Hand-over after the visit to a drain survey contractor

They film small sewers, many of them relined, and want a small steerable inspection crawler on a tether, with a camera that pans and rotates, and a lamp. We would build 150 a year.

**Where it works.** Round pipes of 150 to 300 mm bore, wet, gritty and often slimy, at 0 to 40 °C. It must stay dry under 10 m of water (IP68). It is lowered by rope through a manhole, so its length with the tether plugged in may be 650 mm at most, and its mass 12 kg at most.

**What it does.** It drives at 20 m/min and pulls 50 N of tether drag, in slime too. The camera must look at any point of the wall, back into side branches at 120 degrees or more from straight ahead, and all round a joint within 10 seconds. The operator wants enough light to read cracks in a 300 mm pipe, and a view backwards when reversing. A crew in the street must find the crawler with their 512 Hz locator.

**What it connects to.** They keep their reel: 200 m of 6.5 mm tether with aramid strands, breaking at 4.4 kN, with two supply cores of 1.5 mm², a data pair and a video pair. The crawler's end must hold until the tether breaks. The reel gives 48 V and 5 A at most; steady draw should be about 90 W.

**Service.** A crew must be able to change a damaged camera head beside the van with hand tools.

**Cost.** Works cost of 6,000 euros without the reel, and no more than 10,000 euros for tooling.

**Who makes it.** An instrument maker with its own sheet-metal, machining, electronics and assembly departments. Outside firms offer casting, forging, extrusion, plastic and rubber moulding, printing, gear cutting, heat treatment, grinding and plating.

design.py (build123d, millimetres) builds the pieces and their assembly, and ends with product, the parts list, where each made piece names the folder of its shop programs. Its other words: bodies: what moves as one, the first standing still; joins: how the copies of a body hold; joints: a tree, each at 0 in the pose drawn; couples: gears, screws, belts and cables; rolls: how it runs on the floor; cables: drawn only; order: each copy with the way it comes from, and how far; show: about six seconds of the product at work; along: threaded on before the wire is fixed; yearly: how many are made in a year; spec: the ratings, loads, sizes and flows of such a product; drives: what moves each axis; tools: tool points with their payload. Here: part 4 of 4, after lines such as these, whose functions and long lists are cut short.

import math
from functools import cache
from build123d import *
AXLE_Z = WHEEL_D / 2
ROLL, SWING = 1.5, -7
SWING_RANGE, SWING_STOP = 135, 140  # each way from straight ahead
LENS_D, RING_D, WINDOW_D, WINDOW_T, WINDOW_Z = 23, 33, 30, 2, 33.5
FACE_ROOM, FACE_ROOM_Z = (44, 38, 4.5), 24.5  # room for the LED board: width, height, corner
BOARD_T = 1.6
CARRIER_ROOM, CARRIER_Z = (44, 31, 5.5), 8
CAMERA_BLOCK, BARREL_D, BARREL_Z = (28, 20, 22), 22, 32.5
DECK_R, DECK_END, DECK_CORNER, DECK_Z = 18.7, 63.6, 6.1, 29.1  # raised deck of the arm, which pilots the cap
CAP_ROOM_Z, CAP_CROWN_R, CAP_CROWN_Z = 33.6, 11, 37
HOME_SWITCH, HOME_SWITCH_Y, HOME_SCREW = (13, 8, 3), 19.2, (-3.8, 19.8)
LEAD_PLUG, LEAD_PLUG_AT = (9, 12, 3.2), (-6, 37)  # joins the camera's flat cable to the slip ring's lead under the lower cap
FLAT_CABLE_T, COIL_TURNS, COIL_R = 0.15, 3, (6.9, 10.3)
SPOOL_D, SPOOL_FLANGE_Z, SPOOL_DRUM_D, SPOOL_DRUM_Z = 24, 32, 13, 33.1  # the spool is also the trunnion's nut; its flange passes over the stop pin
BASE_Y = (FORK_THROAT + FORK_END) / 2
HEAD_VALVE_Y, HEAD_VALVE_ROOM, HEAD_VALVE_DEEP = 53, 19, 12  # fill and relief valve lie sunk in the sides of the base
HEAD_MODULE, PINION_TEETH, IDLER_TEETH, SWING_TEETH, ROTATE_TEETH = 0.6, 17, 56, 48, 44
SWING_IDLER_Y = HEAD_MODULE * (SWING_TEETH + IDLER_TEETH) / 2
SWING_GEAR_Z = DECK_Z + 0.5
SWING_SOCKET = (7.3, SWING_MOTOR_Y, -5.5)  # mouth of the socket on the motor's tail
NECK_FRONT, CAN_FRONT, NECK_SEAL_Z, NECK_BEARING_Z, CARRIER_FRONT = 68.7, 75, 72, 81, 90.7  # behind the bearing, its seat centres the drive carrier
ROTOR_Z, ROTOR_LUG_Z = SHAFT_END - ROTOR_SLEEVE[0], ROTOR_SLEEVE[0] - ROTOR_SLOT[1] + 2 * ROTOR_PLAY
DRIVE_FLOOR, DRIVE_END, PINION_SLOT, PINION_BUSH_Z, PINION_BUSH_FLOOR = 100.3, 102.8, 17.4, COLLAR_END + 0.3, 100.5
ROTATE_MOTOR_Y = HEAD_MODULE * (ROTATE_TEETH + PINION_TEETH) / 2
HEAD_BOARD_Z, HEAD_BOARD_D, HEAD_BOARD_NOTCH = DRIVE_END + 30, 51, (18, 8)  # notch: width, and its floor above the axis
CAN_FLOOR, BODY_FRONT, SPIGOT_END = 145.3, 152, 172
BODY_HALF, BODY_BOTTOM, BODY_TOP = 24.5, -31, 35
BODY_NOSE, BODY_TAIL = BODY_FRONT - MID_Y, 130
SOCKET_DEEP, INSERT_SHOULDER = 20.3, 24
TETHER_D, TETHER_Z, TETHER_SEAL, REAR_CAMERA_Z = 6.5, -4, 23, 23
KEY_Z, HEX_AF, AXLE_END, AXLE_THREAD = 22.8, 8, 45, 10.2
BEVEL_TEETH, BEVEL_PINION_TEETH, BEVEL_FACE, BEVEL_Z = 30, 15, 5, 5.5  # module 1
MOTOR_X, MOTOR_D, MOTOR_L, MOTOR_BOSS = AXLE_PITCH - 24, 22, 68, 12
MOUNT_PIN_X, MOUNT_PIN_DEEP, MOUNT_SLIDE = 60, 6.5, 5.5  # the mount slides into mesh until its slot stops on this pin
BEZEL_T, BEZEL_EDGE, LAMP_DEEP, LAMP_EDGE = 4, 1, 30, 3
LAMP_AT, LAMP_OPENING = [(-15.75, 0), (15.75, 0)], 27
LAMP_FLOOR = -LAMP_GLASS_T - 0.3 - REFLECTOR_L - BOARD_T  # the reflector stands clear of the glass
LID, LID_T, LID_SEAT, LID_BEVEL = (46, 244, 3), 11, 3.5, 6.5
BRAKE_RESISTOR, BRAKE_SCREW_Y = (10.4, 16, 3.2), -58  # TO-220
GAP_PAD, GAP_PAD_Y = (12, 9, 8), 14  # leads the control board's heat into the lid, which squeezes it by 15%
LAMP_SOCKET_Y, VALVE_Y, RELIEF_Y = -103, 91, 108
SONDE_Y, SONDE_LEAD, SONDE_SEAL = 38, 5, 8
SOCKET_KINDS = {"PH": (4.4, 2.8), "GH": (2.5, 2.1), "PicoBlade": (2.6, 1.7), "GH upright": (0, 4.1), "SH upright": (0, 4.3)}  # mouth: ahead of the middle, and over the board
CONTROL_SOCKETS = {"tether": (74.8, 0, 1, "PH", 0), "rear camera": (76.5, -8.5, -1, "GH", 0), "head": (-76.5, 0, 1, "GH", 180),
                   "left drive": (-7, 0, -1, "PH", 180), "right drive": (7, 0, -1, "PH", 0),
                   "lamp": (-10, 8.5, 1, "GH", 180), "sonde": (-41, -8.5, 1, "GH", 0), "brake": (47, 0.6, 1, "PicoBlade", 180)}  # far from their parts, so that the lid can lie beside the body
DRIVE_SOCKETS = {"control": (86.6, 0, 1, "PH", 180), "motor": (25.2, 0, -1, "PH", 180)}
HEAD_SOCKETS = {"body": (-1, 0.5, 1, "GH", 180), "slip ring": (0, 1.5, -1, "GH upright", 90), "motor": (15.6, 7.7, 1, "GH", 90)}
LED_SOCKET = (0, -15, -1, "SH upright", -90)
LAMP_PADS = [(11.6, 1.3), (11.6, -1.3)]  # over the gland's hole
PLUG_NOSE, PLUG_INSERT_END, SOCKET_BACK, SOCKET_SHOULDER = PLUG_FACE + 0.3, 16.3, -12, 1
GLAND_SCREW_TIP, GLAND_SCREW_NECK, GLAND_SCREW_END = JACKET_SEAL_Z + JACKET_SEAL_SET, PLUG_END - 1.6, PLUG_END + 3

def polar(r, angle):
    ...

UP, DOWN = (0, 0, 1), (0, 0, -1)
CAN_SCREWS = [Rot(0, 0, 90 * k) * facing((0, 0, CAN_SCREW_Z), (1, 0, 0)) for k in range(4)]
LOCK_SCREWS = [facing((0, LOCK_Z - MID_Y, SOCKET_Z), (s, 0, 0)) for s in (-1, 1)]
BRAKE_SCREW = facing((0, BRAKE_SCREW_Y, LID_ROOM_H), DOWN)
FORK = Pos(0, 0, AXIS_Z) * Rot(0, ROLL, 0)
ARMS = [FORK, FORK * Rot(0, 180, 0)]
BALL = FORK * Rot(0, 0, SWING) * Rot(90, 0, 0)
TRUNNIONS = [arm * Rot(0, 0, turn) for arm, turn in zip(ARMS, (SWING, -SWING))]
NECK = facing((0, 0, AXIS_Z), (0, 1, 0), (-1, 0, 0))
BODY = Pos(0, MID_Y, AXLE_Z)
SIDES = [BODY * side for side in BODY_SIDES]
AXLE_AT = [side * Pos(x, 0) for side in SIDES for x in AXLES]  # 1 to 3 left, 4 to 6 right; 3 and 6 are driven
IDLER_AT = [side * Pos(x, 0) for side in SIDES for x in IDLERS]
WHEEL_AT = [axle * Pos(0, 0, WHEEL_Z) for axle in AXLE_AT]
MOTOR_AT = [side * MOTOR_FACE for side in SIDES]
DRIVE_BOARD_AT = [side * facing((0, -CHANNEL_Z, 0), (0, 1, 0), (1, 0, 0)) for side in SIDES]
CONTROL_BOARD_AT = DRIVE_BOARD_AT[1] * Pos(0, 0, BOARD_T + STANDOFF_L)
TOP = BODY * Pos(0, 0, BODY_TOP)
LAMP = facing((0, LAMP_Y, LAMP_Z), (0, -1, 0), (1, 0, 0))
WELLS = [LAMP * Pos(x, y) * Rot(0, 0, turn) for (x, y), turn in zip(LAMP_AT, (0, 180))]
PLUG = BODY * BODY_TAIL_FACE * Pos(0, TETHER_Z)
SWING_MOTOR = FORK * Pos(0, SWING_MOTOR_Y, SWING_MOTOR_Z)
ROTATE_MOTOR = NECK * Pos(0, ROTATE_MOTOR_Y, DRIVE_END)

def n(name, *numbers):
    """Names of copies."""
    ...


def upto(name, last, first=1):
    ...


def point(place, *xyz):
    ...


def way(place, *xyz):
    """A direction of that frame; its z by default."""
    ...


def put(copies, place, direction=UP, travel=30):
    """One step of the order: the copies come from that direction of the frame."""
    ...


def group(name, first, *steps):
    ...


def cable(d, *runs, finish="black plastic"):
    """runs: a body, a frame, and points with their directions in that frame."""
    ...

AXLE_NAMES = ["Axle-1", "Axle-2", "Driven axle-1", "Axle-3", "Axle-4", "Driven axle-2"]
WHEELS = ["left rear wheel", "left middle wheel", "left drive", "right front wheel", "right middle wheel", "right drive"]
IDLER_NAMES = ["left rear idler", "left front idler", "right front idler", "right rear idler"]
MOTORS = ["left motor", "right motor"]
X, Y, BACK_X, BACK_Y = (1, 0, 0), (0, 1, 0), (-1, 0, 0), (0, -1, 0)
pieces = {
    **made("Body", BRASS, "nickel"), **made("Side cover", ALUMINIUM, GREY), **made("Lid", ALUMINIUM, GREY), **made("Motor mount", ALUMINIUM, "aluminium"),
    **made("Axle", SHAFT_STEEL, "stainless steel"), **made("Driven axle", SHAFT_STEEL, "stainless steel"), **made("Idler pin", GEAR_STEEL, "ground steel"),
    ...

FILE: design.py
bodies = {
    "frame": ["Body-1"],
    "fork": ["Fork base-1", "Neck shaft-1", "Flange O-ring-1", "Rotate clutch spring-1", "Collar gear-1", "Neck nut-1", "Neck bearing inner ring-1", "Slip ring rotor-1", "Swing motor-1",
             "Rotor sleeve-1", "Fill valve-2", "Relief valve-2", "Fork arm-1", "Lower arm-1", "Arm pin-1", "Stop pin-1", "Home switch-1", "Home switch screw-1",
             "Camera lead plug-1", "Pinion bridge-1", *upto("Bridge screw", 2), *upto("Flange screw", 4), *upto("Arm screw", 8), *upto("Cap screw", 16),
             *(c for name in ("Arm O-ring", "Gland shim", "Trunnion O-ring", "Trunnion bearing outer ring", "Swing motor screw", "Cap", "Cap O-ring") for c in upto(name, 2))],
    "ball": ["Ball shell-1", "Drive trunnion-1", "Wire trunnion-1", "Stop shim-1", "Stop plate-1", "Home magnet-1", "Swing gear-1", "Swing clutch spring-1", "Camera carrier-1", "Camera-1",
             "Face plate-1", "Face O-ring-1", "Window O-ring-1", "Lens window-1", "Window ring-1", "LED board-1", "Trunnion nut-1", "Lead spool-1",
             *(c for name in ("Trunnion bearing inner ring", "Face pin", "Carrier screw", "LED board screw") for c in upto(name, 2)),
             *(c for name in ("Camera screw", "Face screw", "Head LED", "LED cup", "LED window") for c in upto(name, 4))],
    "swing idler": ["Swing idler-1"],
    "swing motor": ["Swing motor shaft-1", "Swing pinion-1"],
    "rotate motor": ["Rotate motor shaft-1", "Head pinion-1"],
    **{wheel: [AXLE_NAMES[k - 1], *n("Axle bearing inner ring", k, k + 6), *(f"{name}-{k}" for name in ("Axle key", "Axle gear", "Wheel hub", "Tyre", "Wheel cap", "Wheel screw")),
               *(f"{name}-{k // 3}" for name in ("Bevel gear", "Bevel clip") if k % 3 == 0)] for k, wheel in enumerate(WHEELS, 1)},
    **{idler: [f"Idler gear-{k}", f"Idler bush-{k}"] for k, idler in enumerate(IDLER_NAMES, 1)},
    **{motor: [f"{name}-{k}" for name in ("Drive motor shaft", "Bevel pinion", "Pinion bearing inner ring")] for k, motor in enumerate(MOTORS, 1)},
}

# Screws, nuts and the tether socket are set with thread locker, which is listed only where a nut holds a setting.
# Retaining compound seals both trunnions: the upper is pressed in, the lower slides in until its flats drop into their slot.
joins = [
    *([part, f"Side cover-{(k + 2) // 3}", "press"] for k in range(1, 7) for part in (f"Axle bearing outer ring-{k + 6}", f"Axle seal-{k}")),
    *([f"Axle bearing inner ring-{k}", AXLE_NAMES[k - 1], "press"] for k in range(1, 7)),
    *([f"Tyre-{k}", f"Wheel hub-{k}", "overmould"] for k in range(1, 7)),
    *(join for k in range(1, 5) for join in ([f"Idler pin-{k}", "Body-1", "press"], [f"Idler bush-{k}", f"Idler gear-{k}", "press"],
                                             [f"Head LED-{k}", "LED board-1", "solder"], [f"LED cup-{k}", "LED board-1", "glue"], [f"LED window-{k}", "Face plate-1", "glue"])),
    *(join for k, arm in ((1, "Fork arm-1"), (2, "Lower arm-1")) for join in (
        [f"Trunnion bearing outer ring-{k}", arm, "press"], [f"Mount pin-{k}", "Body-1", "press"],
        [f"Pinion bearing outer ring-{k}", f"Motor mount-{k}", "press"], [f"Pinion bearing inner ring-{k}", f"Bevel pinion-{k}", "press"],
        [f"Face pin-{k}", "Ball shell-1", "press"], [f"Lamp LED-{k}", f"Lamp board-{k}", "solder"], [f"Reflector-{k}", f"Lamp board-{k}", "glue"],
        [f"Capsule holder-{k}", f"Lamp board-{k}", "glue"], [f"Lamp capsule-{k}", f"Capsule holder-{k}", "glue"])),
    ["Drive trunnion-1", "Ball shell-1", "press"], ["Wire trunnion-1", "Ball shell-1", "glue"],
    ["Stop pin-1", "Lower arm-1", "press"], ["Arm pin-1", "Fork arm-1", "press"], ["Camera lead plug-1", "Lower arm-1", "glue"], ["Home magnet-1", "Stop plate-1", "glue"],
    ["Neck seal-1", "Neck housing-1", "press"], ["Neck bearing inner ring-1", "Neck shaft-1", "press"],
    ["Pinion bush-1", "Drive carrier-1", "press"], ["Rotor sleeve-1", "Slip ring rotor-1", "glue"], ["Plug key-1", "Plug barrel-1", "glue"], ["Clocking pin-1", "Coupling can-1", "press"],
    ["Camera plug insert-1", "Coupling can-1", "glue"], ["Camera socket insert-1", "Body-1", "glue"], ["Gap pad-1", "Control board-1", "glue"],
    ["Tether socket insert-1", "Tether socket-1", "glue"], ["Plug insert-1", "Plug barrel-1", "glue"], ["Potting-1", "Plug barrel-1", "glue"], ["Bend relief-1", "Plug barrel-1", "glue"],
    ["Potting-1", "Anchor cone-1", "glue"],
    # Each clutch nut is locked once its torque is measured. Its gear is listed on the shaft's body, but is held by the disc spring's friction alone
    ["Neck nut-1", "Neck shaft-1", "glue"], ["Trunnion nut-1", "Drive trunnion-1", "glue"],
    ["Lead spool-1", "Wire trunnion-1", "glue"],  # run up by hand until the ball's end play is gone
]


def hinge(name, on, place, axis, **more):
    return {"name": name, "type": "hinge", "on": on, "moves": more.pop("moves", name), "at": point(place, 0, 0, 0), "axis": axis, **more}


joints = [
    hinge("rotate", "frame", NECK * Pos(0, 0, NECK_BEARING_Z + 4), Y, moves="fork"),
    hinge("swing", "fork", FORK, way(FORK), moves="ball", range=[-SWING_RANGE - SWING, SWING_RANGE - SWING]),
    hinge("swing idler", "fork", FORK * Pos(0, SWING_IDLER_Y, SWING_GEAR_Z), way(FORK)),
    hinge("swing motor", "fork", SWING_MOTOR, way(FORK)),
    hinge("rotate motor", "frame", ROTATE_MOTOR, Y),
    *(hinge(name, "frame", at * Pos(0, 0, KEY_Z), X) for name, at in zip(WHEELS + IDLER_NAMES, AXLE_AT + IDLER_AT)),
    *(hinge(name, "frame", at, Y) for name, at in zip(MOTORS, MOTOR_AT)),
]


def mesh(follows, drive, ratio, follower, driver):
    return {"follows": follows, "drive": drive, "ratio": ratio, "between": [follower, driver]}


couples = [
    mesh("rotate motor", "rotate", -ROTATE_TEETH / PINION_TEETH, "Head pinion-1", "Collar gear-1"),
    mesh("swing idler", "swing", -SWING_TEETH / IDLER_TEETH, "Swing idler-1", "Swing gear-1"),
    mesh("swing motor", "swing idler", -IDLER_TEETH / PINION_TEETH, "Swing pinion-1", "Swing idler-1"),
    *(mesh(MOTORS[s], WHEELS[3 * s + 2], BEVEL_TEETH / BEVEL_PINION_TEETH, f"Bevel pinion-{s + 1}", f"Bevel gear-{s + 1}") for s in (0, 1)),
    *(couple for s in (0, 1) for w, i in ((3 * s + 2, 2 * s + 1), (3 * s + 1, 2 * s)) for couple in (
        mesh(IDLER_NAMES[i], WHEELS[w], -1, f"Idler gear-{i + 1}", f"Axle gear-{w + 1}"), mesh(WHEELS[w - 1], IDLER_NAMES[i], -1, f"Axle gear-{w}", f"Idler gear-{i + 1}"))),
]


def side_steps(s):
    """Gear train of the left (1) or right (2) side."""
    side, axles, idlers = SIDES[s - 1], range(3 * s - 2, 3 * s + 1), (2 * s - 1, 2 * s)
    bearings = {k: put([f"Axle bearing outer ring-{k}", f"Axle bearing inner ring-{k}"], side, DOWN) for k in axles}
    return [
        put(n("Idler pin", *idlers), side),
        {"put": [f"Bevel gear-{s}"], "path": [way(side, 0, 0, -2), way(side, 0, 60, 0)]},
        group(f"driven axle {s}", f"Driven axle-{s}", bearings[3 * s], put(f"Axle key-{3 * s}", side, X, 10)),
        put(f"@driven axle {s}", side),
        put(f"Bevel clip-{s}", side, Y, 50),
        *(step for k in axles[:2] for step in (group(f"axle {k}", AXLE_NAMES[k - 1], bearings[k], put(f"Axle key-{k}", side, X, 10)), put(f"@axle {k}", side))),
        group(f"motor {s}", f"Motor mount-{s}", put([f"Drive motor-{s}", f"Drive motor shaft-{s}"], side, BACK_X), put(upto("Drive motor screw", 4 * s, 4 * s - 3), side, X),
              group(f"pinion {s}", f"Bevel pinion-{s}", put([f"Pinion bearing outer ring-{s}", f"Pinion bearing inner ring-{s}"], side, BACK_X)), put(f"@pinion {s}", side, X)),
        put(f"Mount pin-{s}", side, Y, 60),
        {"put": [f"@motor {s}"], "path": [way(side, -MOUNT_SLIDE, 0, 0), way(side, 0, 60, 0)]},
        put(f"Mount screw-{s}", side, Y, 60),
        put(n("Axle gear", *axles), side),
        *(step for k in idlers for step in (group(f"idler {k}", f"Idler gear-{k}", put(f"Idler bush-{k}", side)), put(f"@idler {k}", side))),
        group(f"cover {s}", f"Side cover-{s}", put(n("Axle X-ring", *axles), side, DOWN), put(n("Axle seal", *axles), side),
              *(put([f"Axle bearing outer ring-{k + 6}", f"Axle bearing inner ring-{k + 6}"], side, DOWN) for k in axles), put(f"Cover O-ring-{s}", side, DOWN)),
        put(f"@cover {s}", side),
        put(upto("Cover screw", 12 * s, 12 * s - 11), side),
    ]


def arm_steps(k):
    """The upper (1) or lower (2) arm goes over its trunnion and onto the base."""
    arm = ARMS[k - 1]
    motor = [put("Arm pin-1", arm), put(["Swing motor-1", "Swing motor shaft-1"], arm, DOWN), put(upto("Swing motor screw", 2), arm)]
    stop = [put("Stop pin-1", arm), put("Home switch-1", arm), put("Home switch screw-1", arm)]
    return [
        group(f"arm {k}", "Fork arm-1" if k == 1 else "Lower arm-1", put(f"Trunnion O-ring-{k}", arm), put(f"Gland shim-{k}", arm),
              put([f"Trunnion bearing outer ring-{k}", f"Trunnion bearing inner ring-{k}"], arm), *(motor if k == 1 else stop)),
        put(f"Arm O-ring-{k}", arm), put(f"@arm {k}", arm, travel=45), put(upto("Arm screw", 4 * k, 4 * k - 3), arm),
    ]


order = [
    {"put": ["Body-1"]},
    put("Camera socket insert-1", NECK, DOWN, 40),
    *side_steps(1), *side_steps(2),
    put(upto("Drive board", 2), TOP), put(upto("Board standoff", 4), TOP), put("Control board-1", TOP), put(upto("Board screw", 4), TOP), put("Gap pad-1", TOP),
    put("Tether socket O-ring-1", PLUG), group("socket", "Tether socket-1", put("Tether socket insert-1", PLUG, DOWN)), put("@socket", PLUG),
    put("Rear camera O-ring-1", PLUG), put("Rear camera-1", PLUG), put("Rear camera screw-1", TOP),
    group("lid", "Lid-1", put(["Lid O-ring-1", "Brake resistor-1"], TOP, DOWN), put("Resistor screw-1", TOP, DOWN), put("Sonde O-ring-1", TOP),
          put(["Fill valve-1", "Relief valve-1", "Lamp socket-1", "Sonde-1", "Lifting bail-1"], TOP), put(upto("Sonde screw", 2) + upto("Bail screw", 2), TOP)),
    put("@lid", TOP), put(upto("Lid screw", 10), TOP),
    group("head", "Fork base-1", put("Fill valve-2", FORK, X), put("Relief valve-2", FORK, BACK_X),
          put("Flange O-ring-1", NECK), put("Neck shaft-1", NECK), put(upto("Flange screw", 4), NECK),
          group("neck", "Neck housing-1", put("Neck X-ring-1", NECK), put("Neck seal-1", NECK, DOWN),
                put(["Neck bearing outer ring-1", "Neck bearing inner ring-1"], NECK), put("Can O-ring-1", NECK)),
          put("@neck", NECK, travel=40), put("Collar gear-1", NECK), put("Rotate clutch spring-1", NECK), put("Neck nut-1", NECK),
          group("rotate drive", "Drive carrier-1", put("Pinion bush-1", NECK, DOWN), put(["Rotate motor-1", "Rotate motor shaft-1"], NECK),
                put(upto("Rotate motor screw", 2), NECK, DOWN), put("Head pinion-1", NECK, DOWN)),
          put("@rotate drive", NECK), put(upto("Drive carrier screw", 4), NECK, travel=60),
          group("slip ring", ["Slip ring stator-1", "Slip ring rotor-1"], put("Rotor sleeve-1", NECK, DOWN, 10)),  # the wires enter the sleeve by its slit
          put("@slip ring", NECK, travel=60), put(upto("Slip ring screw", 2), NECK, travel=50),
          *arm_steps(2),  # the slip ring's three plugs have passed the shaft's open bore one by one, and hang in the fork's base
          group("ball", "Ball shell-1", put("Drive trunnion-1", FORK), put("Wire trunnion-1", FORK, DOWN), put(upto("Face pin", 2), BALL),
                group("camera", "Camera carrier-1", put("Camera-1", BALL, DOWN), put(upto("Camera screw", 4), BALL)),
                put("@camera", BALL, travel=40), put(upto("Carrier screw", 2), BALL),
                group("face", "Face plate-1", put("Window O-ring-1", BALL), put("Lens window-1", BALL), put("Window ring-1", BALL), put(upto("LED window", 4), BALL),
                      group("LEDs", "LED board-1", put(upto("Head LED", 4), BALL), put(upto("LED cup", 4), BALL)),
                      put("@LEDs", BALL, DOWN), put(upto("LED board screw", 2), BALL, DOWN), put("Face O-ring-1", BALL, DOWN)),
                put("@face", BALL), put(upto("Face screw", 4), BALL)),
          put("@ball", FORK, travel=70), *arm_steps(1),
          put("Swing pinion-1", FORK), put("Pinion bridge-1", FORK), put(upto("Bridge screw", 2), FORK),  # the pinion's hub centres the bridge
          put("Swing idler-1", FORK), put("Swing gear-1", FORK), put("Swing clutch spring-1", FORK), put("Trunnion nut-1", FORK),
          put("Stop shim-1", FORK, DOWN), group("stop", "Stop plate-1", put("Home magnet-1", FORK, DOWN)), put("@stop", FORK, DOWN),
          put(["Lead spool-1", "Camera lead plug-1"], FORK, DOWN),  # the flat cable is folded into the slot, bedded there in silicone, wound and plugged in
          *(step for k, arm in enumerate(ARMS, 1) for step in (group(f"cap {k}", f"Cap-{k}", put(f"Cap O-ring-{k}", arm, DOWN)), put(f"@cap {k}", arm),
                                                               put(upto("Cap screw", 8 * k, 8 * k - 7), arm))),
          put(upto("Head standoff", 3), NECK, travel=50), put("Head board-1", NECK), put(upto("Board screw", 7, 5), NECK),
          group("can", "Coupling can-1", put(["Clocking pin-1", "Camera plug insert-1", "Outer spigot O-ring-1", "Spigot O-ring-1"], NECK)),
          put("@can", NECK, travel=80), *(put(f"Can screw-{k}", NECK * at, travel=12) for k, at in enumerate(CAN_SCREWS, 1))),
    put("@head", NECK, DOWN), *(put(f"Head lock screw-{k}", BODY * at) for k, at in enumerate(LOCK_SCREWS, 1)),
    group("lamp", "Lamp housing-1", put("Lamp gland-1", LAMP, DOWN),
          *(step for k in (1, 2) for step in (group(f"lamp board {k}", f"Lamp board-{k}", put(f"Lamp LED-{k}", LAMP)), put(f"@lamp board {k}", LAMP))),
          put(upto("Lamp board screw", 4), LAMP), put(upto("Capsule holder", 2), LAMP), put(upto("Lamp capsule", 2), LAMP),
          put(upto("Reflector", 2), LAMP), put(upto("Lamp O-ring", 2), LAMP), put(upto("Lamp window", 2), LAMP),
          put("Lamp bezel-1", LAMP), put(upto("Lamp screw", 3), LAMP), put("Lamp bracket-1", TOP, DOWN), put(upto("Lamp foot screw", 2), TOP, DOWN)),
    put("@lamp", TOP), put(upto("Bracket screw", 2), TOP), put("Lamp plug-1", TOP),
    *(step for k, at in enumerate(WHEEL_AT, 1) for step in (group(f"wheel {k}", f"Wheel hub-{k}", put(f"Tyre-{k}", at)), put(f"@wheel {k}", at),
                                                            put(f"Wheel cap-{k}", at), put(f"Wheel screw-{k}", at))),
    group("plug", "Plug barrel-1", put("Anchor cone-1", PLUG, DOWN, 40), put(["Plug insert-1", "Outer plug O-ring-1", "Plug O-ring-1"], PLUG, DOWN), put("Plug key-1", PLUG, X, 10),
          put("Jacket seal-1", PLUG), put("Gland screw-1", PLUG), {"put": ["Potting-1"], "in_place": "poured"}),  # a proof pull seats the cone before the resin goes in
    put("@plug", PLUG), put("Plug nut-1", PLUG, travel=50), put("Bend relief-1", PLUG),
]


def mouth(socket, leaving=False):
    """Point and direction at which a lead enters, or leaves, a socket of a board."""
    x, y, side, kind, looks = socket
    ahead, height = SOCKET_KINDS[kind]
    out = (*polar(1, math.radians(looks)), 0) if ahead else (0, 0, side)
    return (x + ahead * out[0], y + ahead * out[1], BOARD_T + height if side > 0 else -height), out if leaving else tuple(-v for v in out)


def coil_point(along):
    """Point and direction on the flat cable's spiral, from the spool's slot (0) to where it runs off to its plug (1)."""
    start, end = 170 - SWING, 180 - 360 * COIL_TURNS
    angle = math.radians(start + along * (end - start))
    return (*polar(COIL_R[0] + along * (COIL_R[1] - COIL_R[0]), angle), COIL_Z), (*polar(1, angle - math.pi / 2), 0)


def from_control(name):
    return "frame", CONTROL_BOARD_AT, mouth(CONTROL_SOCKETS[name], leaving=True)


# Rails
#   48 V, 5 A: from the control unit at the reel, over the tether, two pins of the control board's plug and fuse F1 (4 A).
#     The unit's stop button cuts this rail, and with it all drives. Its CAN and video inputs are isolated.
#     200 m of tether (two cores of 1.5 mm2, 4.7 ohms) can pass 122 W, and 10 A into a short, which opens F1.
#     Rated: 58 W for the drives and 15 W for the rest leave 39 V at 1.9 A, so the 36 V motors reach full speed; the unit gives 90 W.
#     Peak: 2 x 1.4 A and the same 15 W leave 33 V at 3.3 A.
#     Towed faster than 30 m/min the motors feed this rail; from 53 V a comparator switches the brake resistor (41 W) across it.
#   12 V, 2.5 A: step-down converter on the control board. Each branch has a PTC: head 1.25 A (over two contacts), lamp 0.75 A, rear camera 0.35 A, sonde 0.1 A.
#     On the head board an electronic fuse of 0.3 A guards the camera's way through the slip ring and the flat cable.
#   12 V, 0.5 A: a step-down converter on each drive board, for its gate drivers.
#   3.3 V, 0.2 A: a regulator on each of the control, drive and head boards.
#   The boards and the control unit share one CAN bus; each node has an 8 MHz crystal, a transceiver, and a TVS array at its socket.
# Loads
#   Drive motors (0.8 A, 1.4 A peak) and their Hall sensors: the six 100 V MOSFETs of each drive board, over the motor's 8-way lead and a 2 A plug.
#   Rotate motor (0.2 A, 0.5 A peak) and its encoder: channel A of the head board's TB6612 (1.2 A), over the motor's 6-way lead.
#   Swing motor (0.1 A, 0.4 A peak), its encoder and the home switch: channel B and three inputs, over six ways of the slip ring.
#   Camera (12 V, video, a serial line for focus and gravity sensor), head LEDs (0.5 A from the head board's LED driver) and the sensors' return:
#     the other six ways, through the lower arm, then over the flat cable, which is coiled under the lower cap, and through the trunnion.
#   Lamp (two LEDs in series, 0.64 A): the control board's LED driver, over the lid's socket and the lamp lead.
# Both lights are dimmed by their steady current.
#   Rear camera: 12 V and the control board's video switches, which feed a balanced driver with pre-emphasis for the tether's video pair.
#   Sonde: transistor Q1. Tilt sensor: on the control board. Pressure sensors (30 bar): one on the control board, one on the head board.
#   No axis has a brake: the head's gearheads hold it, and the drive motors hold on a slope under power.
#   Both head angles are checked behind their clutches: swing by the home switch at each pass through straight ahead, rotate by the camera's gravity sensor.
COIL_Z, LEAD_PLUG_Z, UNDER_LID = (SPOOL_DRUM_Z + CAP_CROWN_Z) / 2, -DECK_Z - LEAD_PLUG[2] / 2, BODY_TOP - 1.6
COIL = [coil_point(k / (8 * COIL_TURNS)) for k in range(8 * COIL_TURNS + 1)]
HEAD_LOOP = [((-1.5, 0, 13), DOWN), ((7.5, 0, 7.5), X), ((17, -8.5, 7.5), BACK_Y), ((8, -17, 7.5), BACK_X), ((-11, -17, 7.5), BACK_X), ((-20, -8, 7), Y), ((-11.5, 0.5, 4.5), X)]  # lets the can come off its board
cables = [
    cable(TETHER_D, ("frame", PLUG, ((0, 0, PLUG_INSERT_END), UP), ((0, 0, GLAND_SCREW_END + 57), UP), ((0, 3.3 - AXLE_Z - TETHER_Z, 250), UP), ((0, 3.3 - AXLE_Z - TETHER_Z, 300), UP)), finish="black rubber"),
    cable(3, from_control("tether"), ("frame", BODY, ((-2, 90, 31), Y), ((-2, 101.5, 19.5), DOWN), ((-2, 101.5, 7.5), DOWN), ((-1, 113, TETHER_Z), Y), ((-1, BODY_TAIL + SOCKET_BACK, TETHER_Z), Y))),
    cable(2, from_control("rear camera"), ("frame", BODY, ((8.5, 93, 24.5), Y), ((3.5, BODY_TAIL - 18, REAR_CAMERA_Z), Y))),
    cable(1.5, from_control("sonde"), ("frame", BODY, ((8.5, -26, UNDER_LID), Y), ((8.5, GAP_PAD_Y + 4, UNDER_LID), Y), ((1, SONDE_Y - 7, UNDER_LID), Y)), ("frame", TOP, ((0, SONDE_Y, LID_T - 7), UP))),
    cable(1.5, from_control("brake"), ("frame", BODY, ((-6.2, 26, UNDER_LID), BACK_Y), ((-6.2, -24, UNDER_LID), BACK_Y)),
          ("frame", TOP * BRAKE_SCREW, ((0, 3.2 - BRAKE_RESISTOR[1], BRAKE_RESISTOR[2] / 2), Y))),
    *(cable(2.5, from_control(name), ("frame", at, mouth(DRIVE_SOCKETS["control"]))) for name, at in zip(("left drive", "right drive"), DRIVE_BOARD_AT)),
    *(cable(2.5, ("frame", at, mouth(DRIVE_SOCKETS["motor"], leaving=True)), ("frame", side, ((MOTOR_X - MOTOR_L + 3, MOTOR_D / 2 + 1, 0), BACK_X))) for at, side in zip(DRIVE_BOARD_AT, SIDES)),
    cable(2, from_control("lamp"), ("frame", BODY, ((-8.5, -26, UNDER_LID), BACK_Y), ((-8.5, -72, UNDER_LID), BACK_Y), ((-4, LAMP_SOCKET_Y + 7.5, 26.5), BACK_Y)),
          ("frame", TOP, ((-2, LAMP_SOCKET_Y, LID_T - 12), UP))),
    cable(4, ("frame", TOP, ((0, LAMP_SOCKET_Y - 17, LID_T + 17), BACK_Y)), ("frame", LAMP, ((0, 0, -LAMP_DEEP - 23), UP), ((0, 0, -LAMP_DEEP + 8), UP)), finish="black rubber"),
    *(cable(1, ("frame", at, ((LAMP_AT[1][0] - 0.8, y / 2, -LAMP_DEEP + 8.4), (-0.7, 0, 0.7)), ((x, y, LAMP_FLOOR), (-0.7, 0, 0.7))), finish=colour)
      for at in WELLS for (x, y), colour in zip(LAMP_PADS, ("red plastic", "black plastic"))),
    cable(2.5, from_control("head"), ("frame", BODY, ((0, -91, 28.5), (0, -0.9, -0.4)), ((0, -100, 19), (0, -0.4, -0.9))), ("frame", NECK, ((0, 2, BODY_FRONT + SOCKET_DEEP + 6), DOWN))),
    cable(2.5, ("frame", NECK, ((-1.5, 0, SPIGOT_END - 10), DOWN)), ("frame", NECK * Pos(0, 0, HEAD_BOARD_Z + 1), *HEAD_LOOP), ("frame", NECK * Pos(0, 0, HEAD_BOARD_Z), mouth(HEAD_SOCKETS["body"]))),
    cable(1.5, ("frame", NECK * Pos(0, 0, HEAD_BOARD_Z), mouth(HEAD_SOCKETS["motor"], leaving=True), ((7.7, ROTATE_MOTOR_Y, 4.5), BACK_X))),
    cable(3, ("frame", NECK * Pos(0, 0, HEAD_BOARD_Z), mouth(HEAD_SOCKETS["slip ring"], leaving=True)), ("frame", NECK, ((0, 1.5, DRIVE_END + 19), DOWN))),
    cable(1.5, ("fork", FORK, ((1.3, ROTOR_Z, -0.7), BACK_Y), ((1.3, 66, -0.7), BACK_Y), ((1.3, 60.8, -6), DOWN), ((1.3, 60.8, -15), DOWN), ((4.3, 57, -20), (0.6, -0.8, 0)),
              ((*SWING_SOCKET[:2], -15), UP), (SWING_SOCKET, UP))),  # its slack lets the upper arm lift off
    cable(2, ("fork", FORK, ((-1, ROTOR_Z, 1), BACK_Y), ((-1, 66.5, 1), BACK_Y), ((-1, 60, -5.5), DOWN), ((0, BASE_Y + 2, -20), DOWN), ((0, BASE_Y + 2, -25), DOWN),
              ((2, BASE_Y - 5, -32), (0.3, -1, 0)), ((3.5, LEAD_PLUG_AT[1] + LEAD_PLUG[1] / 2, LEAD_PLUG_Z), BACK_Y))),
    cable(1, ("fork", FORK, ((-1, ROTOR_Z, -1.2), BACK_Y), ((-2.4, 65, -1.2), BACK_Y), ((-3, 60, -6.5), DOWN), ((-2.5, BASE_Y, -22), DOWN), ((-2.5, BASE_Y, -27), DOWN),
              ((-4, BASE_Y - 7, -31.5), BACK_Y), ((-4, 40, LEAD_PLUG_Z), BACK_Y), ((-4, HOME_SWITCH_Y + HOME_SWITCH[1] / 2, LEAD_PLUG_Z), BACK_Y))),
    cable(FLAT_CABLE_T, ("ball", TRUNNIONS[1], ((0, 0, CAMERA_BLOCK[1] / 2), UP), ((0, 0, COIL_Z - 1), UP), ((-1, 0, COIL_Z), BACK_X), ((0.5 - SPOOL_DRUM_D / 2, 0, COIL_Z), BACK_X)),
          ("ball", ARMS[1], COIL[0]), ("fork", ARMS[1], *COIL[1:], ((-COIL_R[1], 12, COIL_Z), Y), ((LEAD_PLUG_AT[0], LEAD_PLUG_AT[1] - LEAD_PLUG[1] / 2, -LEAD_PLUG_Z), Y)), finish="white plastic"),
    cable(1.5, ("ball", BALL, ((0, -CAMERA_BLOCK[1] / 2 - 0.8, 3), (0, -0.7, 0.7)), ((0, -14.1, CARRIER_Z + 1), UP)), ("ball", BALL * Pos(0, 0, FACE_ROOM_Z - BOARD_T), mouth(LED_SOCKET))),
]

product = {
    "name": "Tethered sewer crawler with pan-and-rotate ball camera",
    "yearly": 150,
    "pieces": pieces,
    "bodies": bodies,
    "joins": joins,
    "joints": joints,
    "couples": couples,
    "drives": [
        *({"joint": WHEELS[3 * s - 1], "by": [f"Drive motor-{s}", f"Drive motor shaft-{s}"], "rated": 2.4, "peak": 4.5, "speed": 480, "brake": False} for s in (1, 2)),  # 20 m/min
        {"joint": "rotate", "by": ["Rotate motor-1", "Rotate motor shaft-1"], "rated": 0.6, "peak": 1.0, "speed": 53, "brake": False},
        {"joint": "swing", "by": ["Swing motor-1", "Swing motor shaft-1"], "rated": 0.3, "peak": 0.5, "speed": 45, "brake": False},
    ],
    "tools": [{"on": "Lens window-1", "at": point(BALL, 0, 0, WINDOW_Z + WINDOW_T), "payload_kg": 0}],  # the camera is its own payload
    "rolls": {"along": [0, -1, 0], "wheels": [[wheel, f"Tyre-{k}"] for k, wheel in enumerate(WHEELS, 1)], "driven_by": "left drive"},
    "cables": cables,
    "order": order,
    "show": [
        {"light": True, "seconds": 0.4},
        {"move": {"left drive": 360, "right drive": 360, "swing": -SWING}, "seconds": 1.8},
        {"move": {"swing": 90 - SWING}, "seconds": 1},
        {"move": {"rotate": 360}, "seconds": 2.4, "steady": True},
        {"move": {"swing": -120 - SWING}, "seconds": 1.4},
        {"move": {"left drive": 0, "right drive": 0, "swing": 0}, "seconds": 1.6},
    ],
    "spec": {
        "grams": 9000,
        "volts": 48, "watts": 90, "ip": 68,
        "flows": [{"of": "nitrogen", "bar": 1, "in": point(TOP, 0, VALVE_Y, -1), "out": point(SIDES[0], 0, 0, 12), "bore": 1},  # the body's charge
                  *({"of": "nitrogen", "bar": 1, "in": point(FORK, 8.5, HEAD_VALVE_Y, 3), "out": out, "bore": 1}
                    for out in (point(BALL, 0, 13, -8), point(NECK, 12, -12, HEAD_BOARD_Z - 10)))],  # the head's, from its valve to the camera and to its board
        "loads": [{"in": "Body-1", "bar": 1}, {"in": "Coupling can-1", "bar": 1}, {"on": "Lifting bail-1", "newtons": 232, "way": [0, 0, 1]},
                  {"on": "Anchor cone-1", "newtons": 4400, "way": [0, 1, 0]}],  # the tether breaks first
    },
}
